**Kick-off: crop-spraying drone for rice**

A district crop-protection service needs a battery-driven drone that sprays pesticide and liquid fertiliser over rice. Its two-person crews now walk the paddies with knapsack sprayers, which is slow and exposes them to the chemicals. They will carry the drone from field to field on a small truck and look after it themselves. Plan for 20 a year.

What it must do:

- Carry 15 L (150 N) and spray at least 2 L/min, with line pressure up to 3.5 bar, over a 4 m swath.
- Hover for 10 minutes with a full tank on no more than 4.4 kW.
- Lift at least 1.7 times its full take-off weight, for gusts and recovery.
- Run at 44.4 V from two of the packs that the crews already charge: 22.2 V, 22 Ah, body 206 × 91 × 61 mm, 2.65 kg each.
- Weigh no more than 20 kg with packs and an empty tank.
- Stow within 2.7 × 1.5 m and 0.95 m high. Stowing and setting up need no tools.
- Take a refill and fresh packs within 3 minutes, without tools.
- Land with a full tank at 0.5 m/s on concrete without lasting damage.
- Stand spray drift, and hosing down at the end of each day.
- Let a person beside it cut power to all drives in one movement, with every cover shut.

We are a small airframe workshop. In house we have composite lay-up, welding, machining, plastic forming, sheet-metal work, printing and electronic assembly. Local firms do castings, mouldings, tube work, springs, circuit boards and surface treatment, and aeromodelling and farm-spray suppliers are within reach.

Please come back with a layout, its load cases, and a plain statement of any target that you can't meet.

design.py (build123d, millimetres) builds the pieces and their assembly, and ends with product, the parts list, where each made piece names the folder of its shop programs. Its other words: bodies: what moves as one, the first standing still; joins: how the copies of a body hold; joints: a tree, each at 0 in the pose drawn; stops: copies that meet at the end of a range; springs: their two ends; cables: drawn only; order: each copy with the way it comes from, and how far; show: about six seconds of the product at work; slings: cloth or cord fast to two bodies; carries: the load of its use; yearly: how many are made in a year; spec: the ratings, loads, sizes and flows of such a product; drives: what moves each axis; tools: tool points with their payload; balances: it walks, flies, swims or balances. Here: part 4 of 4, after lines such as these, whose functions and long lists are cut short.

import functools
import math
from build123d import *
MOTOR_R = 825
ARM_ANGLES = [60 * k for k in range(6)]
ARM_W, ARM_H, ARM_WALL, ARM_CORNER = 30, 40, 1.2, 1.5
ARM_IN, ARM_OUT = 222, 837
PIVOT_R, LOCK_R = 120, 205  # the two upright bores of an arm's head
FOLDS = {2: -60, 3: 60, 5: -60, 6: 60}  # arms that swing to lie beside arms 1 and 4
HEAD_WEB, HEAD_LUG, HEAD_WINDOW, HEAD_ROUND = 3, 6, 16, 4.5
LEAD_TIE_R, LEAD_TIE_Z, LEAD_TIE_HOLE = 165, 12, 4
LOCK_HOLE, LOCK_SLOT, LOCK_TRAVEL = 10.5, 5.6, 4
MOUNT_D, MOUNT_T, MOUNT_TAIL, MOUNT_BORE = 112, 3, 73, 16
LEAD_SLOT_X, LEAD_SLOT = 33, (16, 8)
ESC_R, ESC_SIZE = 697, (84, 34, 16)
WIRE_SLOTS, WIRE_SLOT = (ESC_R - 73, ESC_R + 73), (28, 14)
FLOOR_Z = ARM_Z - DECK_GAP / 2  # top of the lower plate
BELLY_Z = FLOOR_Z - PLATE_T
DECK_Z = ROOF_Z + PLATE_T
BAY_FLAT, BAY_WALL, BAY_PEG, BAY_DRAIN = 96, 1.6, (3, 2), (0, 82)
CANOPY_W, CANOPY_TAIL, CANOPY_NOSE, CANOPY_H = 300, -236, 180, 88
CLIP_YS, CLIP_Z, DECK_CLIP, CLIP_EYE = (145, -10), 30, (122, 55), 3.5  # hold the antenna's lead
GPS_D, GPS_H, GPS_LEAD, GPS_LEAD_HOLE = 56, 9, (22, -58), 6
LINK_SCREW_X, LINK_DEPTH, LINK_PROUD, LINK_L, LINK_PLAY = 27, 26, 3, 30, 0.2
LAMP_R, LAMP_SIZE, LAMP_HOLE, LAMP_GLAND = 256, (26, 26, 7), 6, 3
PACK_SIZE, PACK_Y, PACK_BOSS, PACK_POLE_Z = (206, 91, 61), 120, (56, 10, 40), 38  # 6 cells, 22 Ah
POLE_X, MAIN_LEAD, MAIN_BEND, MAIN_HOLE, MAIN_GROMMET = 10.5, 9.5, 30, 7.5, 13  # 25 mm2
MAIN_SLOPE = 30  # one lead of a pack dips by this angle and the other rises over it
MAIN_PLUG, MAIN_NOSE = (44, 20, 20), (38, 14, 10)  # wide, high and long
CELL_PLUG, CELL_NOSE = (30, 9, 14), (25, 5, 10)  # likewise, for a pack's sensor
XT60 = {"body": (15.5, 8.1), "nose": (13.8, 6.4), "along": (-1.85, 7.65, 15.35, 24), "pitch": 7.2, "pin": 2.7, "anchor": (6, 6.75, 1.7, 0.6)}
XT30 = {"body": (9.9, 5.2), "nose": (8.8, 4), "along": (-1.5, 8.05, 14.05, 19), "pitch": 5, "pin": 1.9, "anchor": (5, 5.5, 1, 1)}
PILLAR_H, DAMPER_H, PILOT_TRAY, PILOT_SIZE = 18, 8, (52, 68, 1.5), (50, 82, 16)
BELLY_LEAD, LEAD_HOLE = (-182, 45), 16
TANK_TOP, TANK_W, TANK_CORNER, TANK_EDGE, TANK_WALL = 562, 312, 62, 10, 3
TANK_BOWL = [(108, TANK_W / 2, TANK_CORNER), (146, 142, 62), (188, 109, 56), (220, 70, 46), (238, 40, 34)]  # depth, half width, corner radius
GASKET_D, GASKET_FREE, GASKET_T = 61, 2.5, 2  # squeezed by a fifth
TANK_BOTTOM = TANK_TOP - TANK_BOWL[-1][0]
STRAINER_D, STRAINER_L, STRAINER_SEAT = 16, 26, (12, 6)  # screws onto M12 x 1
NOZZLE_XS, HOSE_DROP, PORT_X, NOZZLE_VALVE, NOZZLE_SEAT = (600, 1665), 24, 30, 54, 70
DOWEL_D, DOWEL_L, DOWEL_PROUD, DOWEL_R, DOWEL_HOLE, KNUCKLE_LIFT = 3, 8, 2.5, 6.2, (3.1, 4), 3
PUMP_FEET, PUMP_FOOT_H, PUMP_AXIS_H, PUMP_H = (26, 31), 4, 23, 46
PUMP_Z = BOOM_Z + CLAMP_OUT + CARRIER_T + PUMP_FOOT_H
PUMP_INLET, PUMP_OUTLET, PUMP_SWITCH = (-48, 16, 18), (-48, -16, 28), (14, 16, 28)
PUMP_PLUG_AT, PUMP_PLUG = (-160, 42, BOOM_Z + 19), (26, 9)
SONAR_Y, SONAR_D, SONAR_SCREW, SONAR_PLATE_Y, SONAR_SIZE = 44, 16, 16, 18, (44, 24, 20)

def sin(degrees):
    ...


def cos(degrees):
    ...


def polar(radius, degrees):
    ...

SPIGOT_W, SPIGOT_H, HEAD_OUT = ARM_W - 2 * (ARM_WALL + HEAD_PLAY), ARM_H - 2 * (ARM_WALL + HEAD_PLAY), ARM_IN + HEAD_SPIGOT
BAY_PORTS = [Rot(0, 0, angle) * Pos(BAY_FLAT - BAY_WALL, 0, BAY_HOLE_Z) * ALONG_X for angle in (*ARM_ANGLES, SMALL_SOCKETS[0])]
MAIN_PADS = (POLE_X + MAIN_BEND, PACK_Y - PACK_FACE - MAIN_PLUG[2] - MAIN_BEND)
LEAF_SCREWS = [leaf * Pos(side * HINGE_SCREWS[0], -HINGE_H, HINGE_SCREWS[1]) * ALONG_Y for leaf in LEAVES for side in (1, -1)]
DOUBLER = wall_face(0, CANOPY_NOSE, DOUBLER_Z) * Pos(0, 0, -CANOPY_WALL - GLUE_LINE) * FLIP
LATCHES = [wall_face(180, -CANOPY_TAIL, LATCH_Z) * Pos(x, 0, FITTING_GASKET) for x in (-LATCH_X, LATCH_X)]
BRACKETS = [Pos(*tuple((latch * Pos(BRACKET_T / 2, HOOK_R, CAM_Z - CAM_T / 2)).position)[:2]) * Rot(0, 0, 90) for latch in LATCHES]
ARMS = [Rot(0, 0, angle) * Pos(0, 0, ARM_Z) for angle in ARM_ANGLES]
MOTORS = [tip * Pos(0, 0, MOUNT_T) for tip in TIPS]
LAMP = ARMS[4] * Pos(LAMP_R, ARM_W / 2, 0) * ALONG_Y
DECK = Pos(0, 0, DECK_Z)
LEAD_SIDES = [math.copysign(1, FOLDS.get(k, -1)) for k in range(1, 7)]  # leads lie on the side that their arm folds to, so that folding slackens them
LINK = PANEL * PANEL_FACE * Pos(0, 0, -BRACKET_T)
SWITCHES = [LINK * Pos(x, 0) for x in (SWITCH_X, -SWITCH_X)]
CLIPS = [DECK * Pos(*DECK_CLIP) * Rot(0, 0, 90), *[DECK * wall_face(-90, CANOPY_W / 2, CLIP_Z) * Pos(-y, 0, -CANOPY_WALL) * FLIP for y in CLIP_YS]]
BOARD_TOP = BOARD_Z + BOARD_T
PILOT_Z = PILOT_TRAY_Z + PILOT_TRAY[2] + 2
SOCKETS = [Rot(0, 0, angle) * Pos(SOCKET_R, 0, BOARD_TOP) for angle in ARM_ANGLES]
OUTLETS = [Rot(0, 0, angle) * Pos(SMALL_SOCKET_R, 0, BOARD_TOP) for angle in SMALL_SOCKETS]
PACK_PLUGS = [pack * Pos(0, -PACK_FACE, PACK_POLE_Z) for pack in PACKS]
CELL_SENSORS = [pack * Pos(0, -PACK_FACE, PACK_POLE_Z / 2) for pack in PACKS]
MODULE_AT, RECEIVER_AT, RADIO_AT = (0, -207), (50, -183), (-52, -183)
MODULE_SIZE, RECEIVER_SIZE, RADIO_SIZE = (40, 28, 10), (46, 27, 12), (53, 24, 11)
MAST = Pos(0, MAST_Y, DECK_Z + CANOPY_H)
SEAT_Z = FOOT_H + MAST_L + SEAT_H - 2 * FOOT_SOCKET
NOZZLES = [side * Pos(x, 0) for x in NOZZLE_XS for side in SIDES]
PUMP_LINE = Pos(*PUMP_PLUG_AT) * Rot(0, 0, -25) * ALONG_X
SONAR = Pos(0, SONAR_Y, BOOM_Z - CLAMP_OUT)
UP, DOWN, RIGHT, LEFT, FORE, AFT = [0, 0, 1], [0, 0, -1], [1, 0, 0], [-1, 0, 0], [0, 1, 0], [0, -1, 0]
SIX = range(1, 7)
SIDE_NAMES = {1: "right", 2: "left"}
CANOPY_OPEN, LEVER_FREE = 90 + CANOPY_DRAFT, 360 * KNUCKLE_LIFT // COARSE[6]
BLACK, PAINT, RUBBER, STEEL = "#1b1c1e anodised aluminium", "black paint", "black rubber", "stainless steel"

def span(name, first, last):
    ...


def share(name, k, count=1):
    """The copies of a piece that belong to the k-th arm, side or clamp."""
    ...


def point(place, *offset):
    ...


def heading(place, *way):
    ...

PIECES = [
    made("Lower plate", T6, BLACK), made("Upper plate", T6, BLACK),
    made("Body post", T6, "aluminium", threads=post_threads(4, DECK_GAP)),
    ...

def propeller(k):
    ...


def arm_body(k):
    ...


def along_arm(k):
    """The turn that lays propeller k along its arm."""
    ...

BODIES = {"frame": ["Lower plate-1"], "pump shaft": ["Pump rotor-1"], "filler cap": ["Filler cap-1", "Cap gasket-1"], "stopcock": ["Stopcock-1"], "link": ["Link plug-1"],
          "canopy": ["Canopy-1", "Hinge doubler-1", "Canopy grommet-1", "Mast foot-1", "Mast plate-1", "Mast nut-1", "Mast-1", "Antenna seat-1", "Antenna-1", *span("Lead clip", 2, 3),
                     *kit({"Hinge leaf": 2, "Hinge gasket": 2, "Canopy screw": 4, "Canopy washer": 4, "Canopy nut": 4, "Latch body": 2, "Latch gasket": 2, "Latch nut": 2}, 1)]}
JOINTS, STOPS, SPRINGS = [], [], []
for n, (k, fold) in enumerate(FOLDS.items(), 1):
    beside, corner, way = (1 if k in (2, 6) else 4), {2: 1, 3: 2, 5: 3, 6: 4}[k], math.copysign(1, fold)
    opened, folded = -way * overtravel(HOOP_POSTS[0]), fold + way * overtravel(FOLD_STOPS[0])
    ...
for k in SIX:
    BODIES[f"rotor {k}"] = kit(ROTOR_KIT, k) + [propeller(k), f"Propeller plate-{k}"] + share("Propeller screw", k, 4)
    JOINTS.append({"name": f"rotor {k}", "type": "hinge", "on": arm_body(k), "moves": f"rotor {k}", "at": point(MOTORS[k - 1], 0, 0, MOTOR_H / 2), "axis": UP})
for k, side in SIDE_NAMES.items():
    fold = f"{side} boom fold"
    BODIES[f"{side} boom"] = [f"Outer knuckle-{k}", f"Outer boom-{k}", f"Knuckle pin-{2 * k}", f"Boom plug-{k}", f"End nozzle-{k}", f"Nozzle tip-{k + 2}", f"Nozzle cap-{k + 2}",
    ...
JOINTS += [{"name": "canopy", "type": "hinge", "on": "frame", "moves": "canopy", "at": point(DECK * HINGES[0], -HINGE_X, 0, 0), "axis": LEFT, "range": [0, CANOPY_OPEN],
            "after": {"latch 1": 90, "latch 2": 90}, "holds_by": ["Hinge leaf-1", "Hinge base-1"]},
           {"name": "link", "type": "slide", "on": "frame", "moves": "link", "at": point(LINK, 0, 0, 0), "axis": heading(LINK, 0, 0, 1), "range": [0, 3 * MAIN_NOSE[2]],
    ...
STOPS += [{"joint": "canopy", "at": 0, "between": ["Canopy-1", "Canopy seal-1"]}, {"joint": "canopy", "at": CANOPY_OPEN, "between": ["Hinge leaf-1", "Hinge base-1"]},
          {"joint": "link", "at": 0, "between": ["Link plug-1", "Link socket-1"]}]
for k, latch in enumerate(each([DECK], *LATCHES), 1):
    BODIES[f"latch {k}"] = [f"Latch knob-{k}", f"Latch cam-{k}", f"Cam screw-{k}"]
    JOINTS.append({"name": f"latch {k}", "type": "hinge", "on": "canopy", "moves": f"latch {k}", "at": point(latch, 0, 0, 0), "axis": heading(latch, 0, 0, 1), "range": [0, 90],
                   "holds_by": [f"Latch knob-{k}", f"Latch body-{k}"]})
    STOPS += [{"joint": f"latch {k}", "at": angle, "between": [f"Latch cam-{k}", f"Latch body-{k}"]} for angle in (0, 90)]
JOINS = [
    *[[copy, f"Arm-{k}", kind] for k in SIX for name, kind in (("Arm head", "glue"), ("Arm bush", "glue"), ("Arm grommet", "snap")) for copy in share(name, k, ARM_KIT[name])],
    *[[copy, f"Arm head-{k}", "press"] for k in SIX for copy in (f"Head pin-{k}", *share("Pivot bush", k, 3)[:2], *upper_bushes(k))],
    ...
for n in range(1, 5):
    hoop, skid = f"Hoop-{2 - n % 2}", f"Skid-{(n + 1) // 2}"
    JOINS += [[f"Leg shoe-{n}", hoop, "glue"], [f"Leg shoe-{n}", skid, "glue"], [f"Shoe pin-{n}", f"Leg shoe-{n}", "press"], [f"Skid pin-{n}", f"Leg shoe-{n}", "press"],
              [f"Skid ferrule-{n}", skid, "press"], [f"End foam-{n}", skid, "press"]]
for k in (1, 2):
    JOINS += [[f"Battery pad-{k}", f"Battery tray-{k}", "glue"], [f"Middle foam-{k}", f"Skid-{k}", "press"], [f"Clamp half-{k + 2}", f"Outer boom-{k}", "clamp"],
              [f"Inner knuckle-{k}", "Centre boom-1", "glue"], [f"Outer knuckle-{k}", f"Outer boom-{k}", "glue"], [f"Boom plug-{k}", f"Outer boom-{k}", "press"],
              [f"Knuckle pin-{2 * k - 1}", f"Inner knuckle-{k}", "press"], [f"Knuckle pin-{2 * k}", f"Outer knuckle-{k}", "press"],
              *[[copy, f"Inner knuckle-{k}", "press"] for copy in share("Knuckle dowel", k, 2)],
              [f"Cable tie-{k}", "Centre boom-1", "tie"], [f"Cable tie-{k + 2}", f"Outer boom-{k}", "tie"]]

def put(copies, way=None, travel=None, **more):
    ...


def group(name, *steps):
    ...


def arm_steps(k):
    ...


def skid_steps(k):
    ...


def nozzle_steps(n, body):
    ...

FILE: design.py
def boom_steps(k):
    out, inward = (RIGHT, LEFT) if k == 1 else (LEFT, RIGHT)
    return [put(f"Inner knuckle-{k}", out, 35), put(f"Knuckle pin-{2 * k - 1}", UP, 20), put(share("Knuckle dowel", k, 2), UP, 10), put(f"Knuckle screw-{k}", DOWN, 40),
            *nozzle_steps(k, f"Inner nozzle-{k}"),
            group(f"outer boom {k}", put(f"Outer boom-{k}"), put(f"Outer knuckle-{k}", inward, 35), put(f"Knuckle pin-{2 * k}", UP, 20), put(f"Boom plug-{k}", out, 15),
                  *nozzle_steps(k + 2, f"End nozzle-{k}")),
            put(f"@outer boom {k}", UP, 40), put(f"Lever washer-{k}", UP, 20),
            group(f"lever {k}", put(f"Lever-{k}"), put(f"Lever grip-{k}", inward, 15)), put(f"@lever {k}", UP, 20)]


ORDER = [
    put("Lower plate-1"), put(span("Standoff", 1, 4), DOWN, 12), put("Plate grommet-1", UP, 8),
    group("board", put("Power board-1"), put(span("Motor socket", 1, 6) + span("Small socket", 1, 2) + span("Motor fuse", 1, 6), UP, 10)), put("@board", UP, 10),
    put(span("Pillar", 1, 4), UP, 10), put(span("Damper", 1, 4), UP, 10), put("Autopilot tray-1", UP, 10), put(span("Tray screw", 1, 4), UP, 10),
    put("Autopilot pad-1", UP, 10), put("Autopilot-1", UP, 10),
    *[put(f"Motor plug-{k}", heading(SOCKETS[k - 1], 1, 0, 0), 10) for k in SIX], *[put(f"Small plug-{k}", heading(OUTLETS[k - 1], 1, 0, 0), 10) for k in (1, 2)],
    group("bay", put("Bay wall-1"), *[put(f"Bay grommet-{n}", heading(port, 0, 0, 1), 8) for n, port in enumerate(BAY_PORTS, 1)], put("Bay seal-1", UP, 8)), put("@bay", UP, 60),
    put(span("Body post", 1, 12), UP, 10), put(span("Post screw", 13, 16), DOWN, 15),
    put(span("Pivot pin", 1, 8), UP, 10), put(span("Pivot washer", 9, 16), DOWN, 10), put(span("Pivot screw", 9, 16), DOWN, 15),
    group("legs", put("Hoop-1"), put(["Rail-1", "Rail-2"], AFT, 20), put("Hoop-2", AFT, 20), put(span("Cradle stub", 1, 2), UP, 10), put(span("Cradle", 1, 2), UP, 10),
          *skid_steps(1), *skid_steps(2)),
    put(span("Hoop clamp half", 1, 4), DOWN, 10), put("@legs", DOWN, 30), put(span("Hoop clamp half", 5, 8), DOWN, 20), put(span("Hoop screw", 1, 8), DOWN, 40),
    group("outlet", put(["Outlet elbow-1", "Outlet nut-1", "Stopcock-1"]), put("Outlet gasket-1", UP, 15), put("Strainer-1", UP, 15)),
    group("cap", put("Filler cap-1"), put("Cap gasket-1", DOWN, 25)),
    group("tank", put("Tank-1"), put("Tank outlet-1", DOWN, 10), put("Filler neck-1", UP, 10), put("Breather-1", UP, 10), put(span("Tank hanger", 1, 4), UP, 25), put("@cap", UP, 25)),
    put("@tank", DOWN, 620),
    put(["Tank washer-1", "Tank washer-4"], RIGHT, 30), put(["Tank washer-2", "Tank washer-3"], LEFT, 30),
    put(["Tank nut-1", "Tank nut-4"], RIGHT, 30), put(["Tank nut-2", "Tank nut-3"], LEFT, 30), put(span("Tank bolt", 1, 4), UP, 120),
    *[step for k in SIX for step in arm_steps(k)],
    put(span("Lock pin", 1, 4), UP, 60), put(span("Lock spring", 1, 4), UP, 35), put(span("Thrust pad", 1, 4), UP, 15),
    group("panel", put("Switch panel-1"), put(["Arming button-1", "Pump switch-1"], heading(LINK, 0, 0, -1), 25), put(span("Switch nut", 1, 2), heading(LINK, 0, 0, 1), 20)),
    group("deck", put("Upper plate-1"), put(span("Standoff", 5, 12), DOWN, 12), put(span("Lead grommet", 1, 2), UP, 8), put("@panel", UP, 10),
          put(span("Bracket screw", 1, 2), UP, 15), put(span("Bracket nut", 1, 2), DOWN, 10), put("Canopy seal-1", UP, 8)),
    put("@deck", UP, 30), put(span("Post screw", 1, 12), UP, 15), put(span("Pivot washer", 1, 8), UP, 10), put(span("Pivot screw", 1, 8), UP, 15),
    put("Link socket-1", heading(LINK, 0, 0, -1), 10), put(span("Socket screw", 1, 2), heading(LINK, 0, 0, 1), 12),
    group("pump", put("Pump tray-1"), put(span("Carrier clinch nut", 1, 4), UP, 6), put(span("Pump foot", 1, 4), UP, 6),
          put(["Pump head-1", "Pump motor-1", "Pump rotor-1"], UP, 10), put(span("Pump screw", 1, 4), UP, 45), put(span("Pump nut", 1, 4), DOWN, 10)),
    group("sonar", put("Sonar plate-1"), put("Sonar-1", UP, 15), put(span("Sonar screw", 1, 2), DOWN, 12)),
    # The bands hang slack on the cradles while the boom slides through them. Later they unscrew right open, and the boom lifts out with all that is on it.
    put(["Boom band-1", "Boom band-4"], LEFT, 20), put(["Boom band-2", "Boom band-3"], RIGHT, 20), put("Centre boom-1", RIGHT, 1350),
    put(["Clamp half-5", "Clamp half-7"], UP, 15), put(["Clamp half-6", "Clamp half-8"], DOWN, 15),
    put("@pump", path=[[0, 0, 6], [0, 120, 0]]), put("@sonar", DOWN, 30), put(span("Carrier screw", 1, 4), DOWN, 40),
    *boom_steps(1), *boom_steps(2),
    put("@outlet", DOWN, STRAINER_L - GASKET_T),
    put(["Suction hose-1", "Delivery hose-1"], in_place="threaded"), put("Hose clip-1", along="Suction hose-1"), put("Hose clip-2", along="Delivery hose-1"),
    put("Tee-1", LEFT, 15), put(["Left hose-1", "Right hose-1", *span("Outer hose", 1, 2)], in_place="threaded"), put("Pump plug-1", LEFT, 10),
    put(span("Cable tie", 1, 4), in_place="tied"),
    put(["Power module-1", "Receiver-1", "Telemetry radio-1", "Lead clip-1"], UP, 15),
    put(span("Battery tray", 1, 2), UP, 10), put(span("Tray screw", 5, 12), UP, 10), put(span("Battery pad", 1, 2), UP, 15), put(span("Battery", 1, 2), UP, 20),
    put(span("Battery strap", 1, 4), in_place="wound"), put("Cell sensor-1", AFT, 12), put("Cell sensor-2", FORE, 12),
    put("Battery plug-1", AFT, 12), put("Battery plug-2", FORE, 12),
    *[group(f"bracket {k}", put(f"Canopy bracket-{k}"), put(share("Bracket stud", k, 2), UP, 15)) for k in (1, 2)],
    group("canopy", put("Canopy-1"), put("Canopy grommet-1", UP, 8), put("Mast plate-1", DOWN, 15), put("Mast foot-1", UP, 15), put("Mast nut-1", DOWN, 15), put("Mast-1", UP, 15),
          put("Antenna seat-1", UP, 15), put("Antenna-1", UP, 10), put(span("Lead clip", 2, 3), LEFT, 10),
          put(span("Hinge gasket", 1, 2), FORE, 10), put(span("Latch gasket", 1, 2), AFT, 10),
          *[put([f"Hinge leaf-{k}", f"Hinge base-{k}"], FORE, 10) for k in (1, 2)], put(span("Canopy screw", 1, 4), heading(LEAF_SCREWS[0], 0, 0, 1), 15),
          *[put(span(name, 1, 4), heading(LEAF_SCREWS[0], 0, 0, -1), 12) for name in ("Canopy washer", "Canopy nut")], put("Hinge doubler-1", heading(DOUBLER, 0, 0, 1), 12),
          *[put([f"Latch body-{k}", f"Latch knob-{k}"], heading(LATCHES[0], 0, 0, 1), 25) for k in (1, 2)],
          *[put(span(name, 1, 2), heading(LATCHES[0], 0, 0, -1), 25) for name in ("Latch nut", "Latch cam", "Cam screw")],
          *[put(f"@bracket {k}", heading(BRACKETS[k - 1], 0, 1, 0.15), 14) for k in (1, 2)]),
    # The brackets hang on the cams while the canopy comes down, so that their studs are tightened where the latches want them.
    put("@canopy", UP, 100), put(span("Bracket screw", 3, 6), UP, 15),
    put(span("Bracket nut", 3, 6), path=[[0, 0, -12], [0, 80, 0]]), put(span("Bracket nut", 7, 10), path=[[0, 0, -12], [0, -80, 0]]),
    put("Link plug-1", heading(LINK, 0, 0, 1), 15),
    put([propeller(k) for k in SIX], UP, 15), put(span("Propeller plate", 1, 6), UP, 10), put(span("Propeller screw", 1, 24), UP, 25),
]


LEAD_ZS, SIGNAL_Z, LAMP_Z = (-8.4, -4.2), 4, 7  # from an arm's axis


def cable(diameter, finish, *stations):
    return {"d": diameter, "finish": finish, "through": list(stations)}


def via(body, place, spot, way):
    return [body, point(place, *spot), heading(place, *way)]


def fixed(spot, way):
    return via("frame", Pos(), spot, way)

def along_the_head(k, y, low, z):
    """Out through the bay's grommet at (y, low), round the pivot pin, through the tie, past the lock pin and into the tube."""
    arm, side = ARMS[k - 1], LEAD_SIDES[k - 1]
    stations = [(PIVOT_R + 12, 11), (LEAD_TIE_R, HEAD_WEB / 2 + 2.1), (LOCK_R, 9.5), (HEAD_OUT, 8)]
    return [via("frame", arm, (BAY_FLAT - BAY_WALL / 2, side * y, low), (1, 0.45 * side, 0)), *[via(arm_body(k), arm, (x, side * out, z), RIGHT) for x, out in stations]]


def down_the_arm(k, y, z):
    """Along the tube, and out through its floor at y."""
    floor = ARM_WALL / 2 - ARM_H / 2
    stations = [((ARM_OUT / 2, y, z), RIGHT), ((WIRE_SLOTS[0] - 45, y, -13), RIGHT), ((WIRE_SLOTS[0], y, floor), (1, 0, -0.6)),
                ((ESC_R - ESC_SIZE[0] / 2, y, -ARM_H / 2 - ESC_SIZE[2] / 2), RIGHT)]
    return [via(arm_body(k), ARMS[k - 1], *station) for station in stations]


def plug_end(place, kind, side):
    return via("frame", place, (kind["along"][3], side * kind["pitch"] / 2, kind["body"][1] / 2), RIGHT)


def arm_cables(k):
    arm, body, floor = ARMS[k - 1], arm_body(k), ARM_WALL / 2 - ARM_H / 2
    power = []
    for side, colour in ((1, "red rubber"), (-1, RUBBER)):
        z = LEAD_ZS[side == LEAD_SIDES[k - 1]]
        power.append(cable(4, colour, plug_end(SOCKETS[k - 1], XT60, side), *along_the_head(k, 0.5, z, z), *down_the_arm(k, side * 3.2, z)))
    x, y = polar(1, ARM_ANGLES[k - 1])
    start = fixed((x * PILOT_SIZE[0] / 2, 0, PILOT_Z + 3), (x, 0, 0)) if k in (1, 4) else fixed((36 * x, math.copysign(PILOT_SIZE[1] / 2, y), PILOT_Z + 3), (0, y, 0))
    signal = cable(2, "white rubber", start, via("frame", arm, (68, -2 * LEAD_SIDES[k - 1], 10), (1, 0, -0.6)), *along_the_head(k, 1.5, -1.1, SIGNAL_Z), *down_the_arm(k, 0, SIGNAL_Z))
    phases = [cable(3.5, RUBBER, *[via(body, arm, *station) for station in [
        ((ESC_R + ESC_SIZE[0] / 2, y, -ARM_H / 2 - ESC_SIZE[2] / 2), RIGHT), ((WIRE_SLOTS[1], y, floor), (1, 0, 0.55)), ((MOTOR_R - 25, y, -12), RIGHT),
        ((ARM_OUT, y, -14), (1, 0, -0.1)), ((MOTOR_R + 38, y, -17), RIGHT), ((MOTOR_R + 52, y, -3), UP), ((MOTOR_R + 44, y, 9), (-0.85, 0, 0.4)),
        ((MOTOR_R + LEAD_SLOT_X, y, ARM_H / 2 + MOUNT_T), UP)]]) for y in (-3.6, 0, 3.6)]
    return [*power, signal, *phases]


def bend(start, way, toward, angle):
    """Stations round a battery lead's bend, which begins at start along way."""
    way, toward = Vector(way).normalized(), Vector(toward).normalized()
    return [fixed(tuple(Vector(start) + (way * sin(a) + toward * (1 - cos(a))) * MAIN_BEND), tuple(way * cos(a) + toward * sin(a)))
            for a in range(15, angle + 1, 15)]


def battery_cables():
    """From each pack one lead goes down through a grommet that grips it to the board, and the other to the link.
    The two cross in front of their plug, so that their magnetic fields cancel at the compass on the mast."""
    leads = []
    slope, under = Vector(cos(MAIN_SLOPE), 0, -sin(MAIN_SLOPE)), Vector(-sin(MAIN_SLOPE), 0, -cos(MAIN_SLOPE))
    knee_x = MAIN_PADS[0] - MAIN_BEND * (1 - sin(MAIN_SLOPE))
    for plug_at, side, colours in zip(PACK_PLUGS, (1, -1), (("red rubber", RUBBER), (RUBBER, "red rubber"))):
        to_link, to_board = [[via("frame", plug_at, (x * side, depth, 0), AFT) for depth in (MAIN_NOSE[2], -MAIN_PLUG[2])] for x in (POLE_X, -POLE_X)]
        to_board += bend(to_board[-1][1], (0, -side, 0), slope, 90)
        start = Vector(to_board[-1][1])
        knee = start + slope * (knee_x - start.X) / slope.X
        to_board += [fixed(tuple(knee), tuple(slope)), *bend(knee, slope, under, 90 - MAIN_SLOPE)]
        to_link += bend(to_link[-1][1], (0, -side, 0), -slope, 90)
        to_link += bend(to_link[-1][1], -slope, under, 2 * MAIN_SLOPE)
        leads += [cable(MAIN_LEAD, colours[0], *to_board, fixed((MAIN_PADS[0], side * MAIN_PADS[1], BOARD_TOP), DOWN)),
                  cable(MAIN_LEAD, colours[1], *to_link, via("frame", LINK, (side * POLE_X, 0, -LINK_DEPTH), UP))]
    return leads


def to_the_boom(port, shift):
    """Out through the bay's last grommet, through the belly and down beside the tank."""
    x, y = BELLY_LEAD[0] + shift[0], BELLY_LEAD[1] + shift[1]
    return [via("frame", Pos(0, 0, FLOOR_Z) * BAY_PORTS[-1], (*port, BAY_WALL / 2), UP), fixed((x + 18, y, FLOOR_Z + 16 - shift[0]), (-1, -0.1, 0)),
            fixed((x, y, BELLY_Z), DOWN), fixed((x, y, 320), DOWN)]


def to_the_pump(port, shift, turn):
    """Through the line connector beside the boom, and over the hoses to the pressure switch."""
    u, v = polar(1.3, turn)
    x, y, z = PUMP_PLUG_AT
    return [*to_the_boom(port, shift), fixed((x - 30 + shift[0], y + 10 + shift[1], z + 24), DOWN),
            *[via("frame", PUMP_LINE, (u, v, end * PUMP_PLUG[0] / 2), UP) for end in (-1, 1)],
            fixed((x + 50, 9 + v, z + 16 - u), (1, -0.6, 0.4)), fixed((PUMP_OUTLET[0] - PUMP_SWITCH[0], v, PUMP_Z + PUMP_AXIS_H - u), RIGHT)]


def under_the_tray(x):
    """Along the deck, between the rear battery's straps."""
    return [fixed((x, y, DECK_Z + 2.5), AFT) for y in (-66, -PACK_Y - PACK_SIZE[1] / 2)]


def from_the_rear(x):
    return [fixed((x, -PILOT_SIZE[1] / 2, DECK_Z + 2.5), AFT), *under_the_tray(x)]


# Rails: 44.4 V from two 6S packs in series (22 Ah; 100 A in hover, 210 A rated, 330 A for seconds), by 25 mm2 leads and 250 A plugs, to the power board.
#   The packs are joined only by the link plug outside the canopy. It is the isolator, in safe reach only while the rotors rest, and its 300 A fuse clears a short circuit.
#   The packs' monitors switch nothing. A sensor on each pack sends cell voltages and temperature to the autopilot, which warns at 3.5 V or 55 degrees C.
#   Board, 80 A fuse and XT60 each -> 4 mm2 pairs through the arms -> six 80 A controllers -> three 2.5 mm2 phase leads each -> sensorless motors (35 A, 55 A peak).
#   Board, 5 A fuse, XT30 -> pump with its own driver (1.4 A).  Board, 2 A fuse, XT30 -> power module -> 5 V 3 A -> autopilot.
# The autopilot feeds and reads receiver, telemetry radio, GPS, sonar, cell sensors, lamp, arming button and pump switch, and sends pulses to controllers and pump.
# Arming button and the transmitter's cut stop the pulses, and so the motors; there are no brakes or encoders. The bay's grommets are sealed round their leads with silicone.
CABLES = [
    *[lead for k in SIX for lead in arm_cables(k)], *battery_cables(),
    *[cable(2, colour, plug_end(OUTLETS[0], XT30, side), *to_the_pump((3, 1.2 * side), (2, -1.2 * side), 60 * -side)) for side, colour in ((-1, "red rubber"), (1, RUBBER))],
    cable(2, RUBBER, fixed((-PILOT_SIZE[0] / 2, 16, PILOT_Z + 3), LEFT), *to_the_pump((-1.5, 1.5), (-1, -1.5), 180)),
    cable(2.5, RUBBER, fixed((-PILOT_SIZE[0] / 2, 20, PILOT_Z + 3), LEFT), *to_the_boom((-1.5, -1.5), (-1, 2)), fixed((-176, 58, 250), (0.3, 0.1, -1)),
          fixed((-125, 54, 200), (1, -0.1, -0.4)), via("frame", SONAR, (-SONAR_SIZE[0] / 2, 0, 10), RIGHT)),
    *[cable(2, colour, plug_end(OUTLETS[1], XT30, side), fixed((x, -87, BOARD_TOP + 12), UP), fixed((x, -72, BOARD_TOP + 21), FORE), fixed((x, -56, DECK_Z - 7), UP),
            *under_the_tray(x), fixed((x, MODULE_AT[1] + MODULE_SIZE[1] / 2, DECK_Z + 5), AFT))
      for side, x, colour in ((-1, -XT30["pitch"] / 2, "red rubber"), (1, XT30["pitch"] / 2, RUBBER))],
    cable(2.5, RUBBER, *from_the_rear(6.5), fixed((6.5, MODULE_AT[1] + MODULE_SIZE[1] / 2, DECK_Z + 5), AFT)),
    cable(2.5, RUBBER, *from_the_rear(10), fixed((RECEIVER_AT[0] - RECEIVER_SIZE[0] / 2, RECEIVER_AT[1], DECK_Z + 6), RIGHT)),
    cable(2.5, RUBBER, *from_the_rear(-8), fixed((RADIO_AT[0] + RADIO_SIZE[0] / 2, RADIO_AT[1], DECK_Z + 6), LEFT)),
    *[cable(2, RUBBER, fixed((-PILOT_SIZE[0] / 2, side * 28, PILOT_Z + 12), LEFT), via("frame", place, (0, 0, -16), UP)) for place, side in zip(SWITCHES, (1, -1))],
    *[cable(2.5, RUBBER, via("frame", place, (0, -CELL_PLUG[2], 0), AFT), fixed((0, side * 18, PILOT_Z + PILOT_SIZE[2] - 3), DOWN))
      for place, side in zip(CELL_SENSORS, (1, -1))],
    cable(2, RUBBER, fixed((-14.5, -PILOT_SIZE[1] / 2, PILOT_Z + 3), AFT), via("frame", ARMS[4], (70, 6, 11), (1, -0.1, -0.5)), *along_the_head(5, -1, -1.1, LAMP_Z),
          *[via("arm 5", ARMS[4], *station) for station in [((HEAD_OUT + 20, -8, 10), RIGHT), ((HEAD_OUT + 29, 1, 10), FORE), ((HEAD_OUT + 20, 10, 9), LEFT),
                                                            ((LAMP_R + 9, 3.5, 0), LEFT)]], via("arm 5", LAMP, (0, 0, -LAMP_GLAND), UP)),
    # The GPS lead crosses to the canopy beside its hinges, where a loop gives it slack.
    cable(2.5, "grey rubber", fixed((PILOT_SIZE[0] / 2, 33, PILOT_Z + 12), RIGHT), fixed((100, 33, DECK_Z + 4), RIGHT), via("frame", CLIPS[0], (0, 0, CLIP_EYE), RIGHT),
          fixed((120, 104, DECK_Z + 48), FORE), fixed((120, 150, DECK_Z + 8), FORE), via("canopy", DECK, (130, 168, 18), (0.7, 0, 0.7)),
          *[via("canopy", clip, (0, 0, CLIP_EYE), RIGHT) for clip in CLIPS[1:]], via("canopy", DECK, (105, -50, 62), (-1, -0.2, 0.3)),
          via("canopy", DECK, (GPS_LEAD[0] + 14, GPS_LEAD[1], CANOPY_H - 20), LEFT), *[via("canopy", DECK, (*GPS_LEAD, CANOPY_H + z), UP) for z in (-6, 2)],
          via("canopy", MAST, (9, 5, 42), (-0.1, -0.1, 1)), via("canopy", MAST, (13, 7, SEAT_Z), UP)),
]

SPUN = {f"rotor {k}": along_arm(k) + (2880 if k % 2 else -2880) for k in SIX}
RELEASED = {"link": 3 * MAIN_NOSE[2], "latch 1": 90, "latch 2": 90, **{f"lock {k}": LOCK_TRAVEL for k in FOLDS}, **{f"{side} lever": LEVER_FREE for side in SIDE_NAMES.values()}}
LIFTED = {f"{side} boom fold.slide": KNUCKLE_LIFT for side in SIDE_NAMES.values()}
FOLDED = {"canopy": CANOPY_OPEN, **{f"fold {k}": fold for k, fold in FOLDS.items()}, **{f"{side} boom fold.turn": -90 for side in SIDE_NAMES.values()}}

product = {
    "name": "Six-rotor crop spraying drone, 15 L",
    "yearly": 20,
    "pieces": {name: entry for piece in PIECES for name, entry in piece.items()},
    "bodies": BODIES,
    "joins": JOINS,
    "joints": JOINTS,
    "stops": STOPS,
    "springs": SPRINGS,
    "slings": [[f"Outer hose-{k}", "frame", f"{side} boom"] for k, side in SIDE_NAMES.items()],
    # 0.0955 N m an ampere: 35 A and 55 A give a little over these torques; 4,400 rpm unloaded at 44.4 V, about 3,900 and 12 kg of thrust with the propeller
    "drives": [*[{"joint": f"rotor {k}", "by": [f"Motor stator-{k}", f"Motor magnet ring-{k}"], "rated": 3, "peak": 5, "speed": 26400, "brake": False} for k in SIX],
               {"joint": "pump", "by": ["Pump motor-1", "Pump rotor-1"], "rated": 0.15, "peak": 0.35, "speed": 18000, "brake": False}],
    "tools": [{"on": "Tank-1", "at": [0, 0, TANK_TOP - TANK_BOWL[0][0]], "payload_kg": 15}],
    "balances": True,
    "carries": [{"on": ["Tank-1"], "newtons": 150}],
    "cables": CABLES,
    "order": ORDER,
    "show": [{"move": {**SPUN, "pump": 4320}, "seconds": 3.2, "steady": True}, {"move": RELEASED, "seconds": 0.6}, {"move": LIFTED, "seconds": 0.1}, {"move": FOLDED, "seconds": 1.2},
             {"move": dict.fromkeys(FOLDED, 0), "seconds": 1.2}, {"move": dict.fromkeys(LIFTED, 0), "seconds": 0.1}, {"move": dict.fromkeys(RELEASED, 0), "seconds": 0.6}],
    "spec": {"grams": 20000, "volts": 44.4, "watts": 4400, "run_hours": 0.17,
             "flows": [{"of": "water", "bar": 3.5, "in": [0, 0, TANK_BOTTOM], "out": point(nozzle, 0, 0, -NOZZLE_SEAT - 15), "open": {"stopcock": 0}, "shut": {"stopcock": 90}, "bore": 4}
                       for nozzle in NOZZLES],
             "loads": [{"on": f"Motor plate-{k}", "newtons": 130, "way": UP, "at": point(MOTORS[k - 1], 0, 0, 0)} for k in (1, 2)]},
}
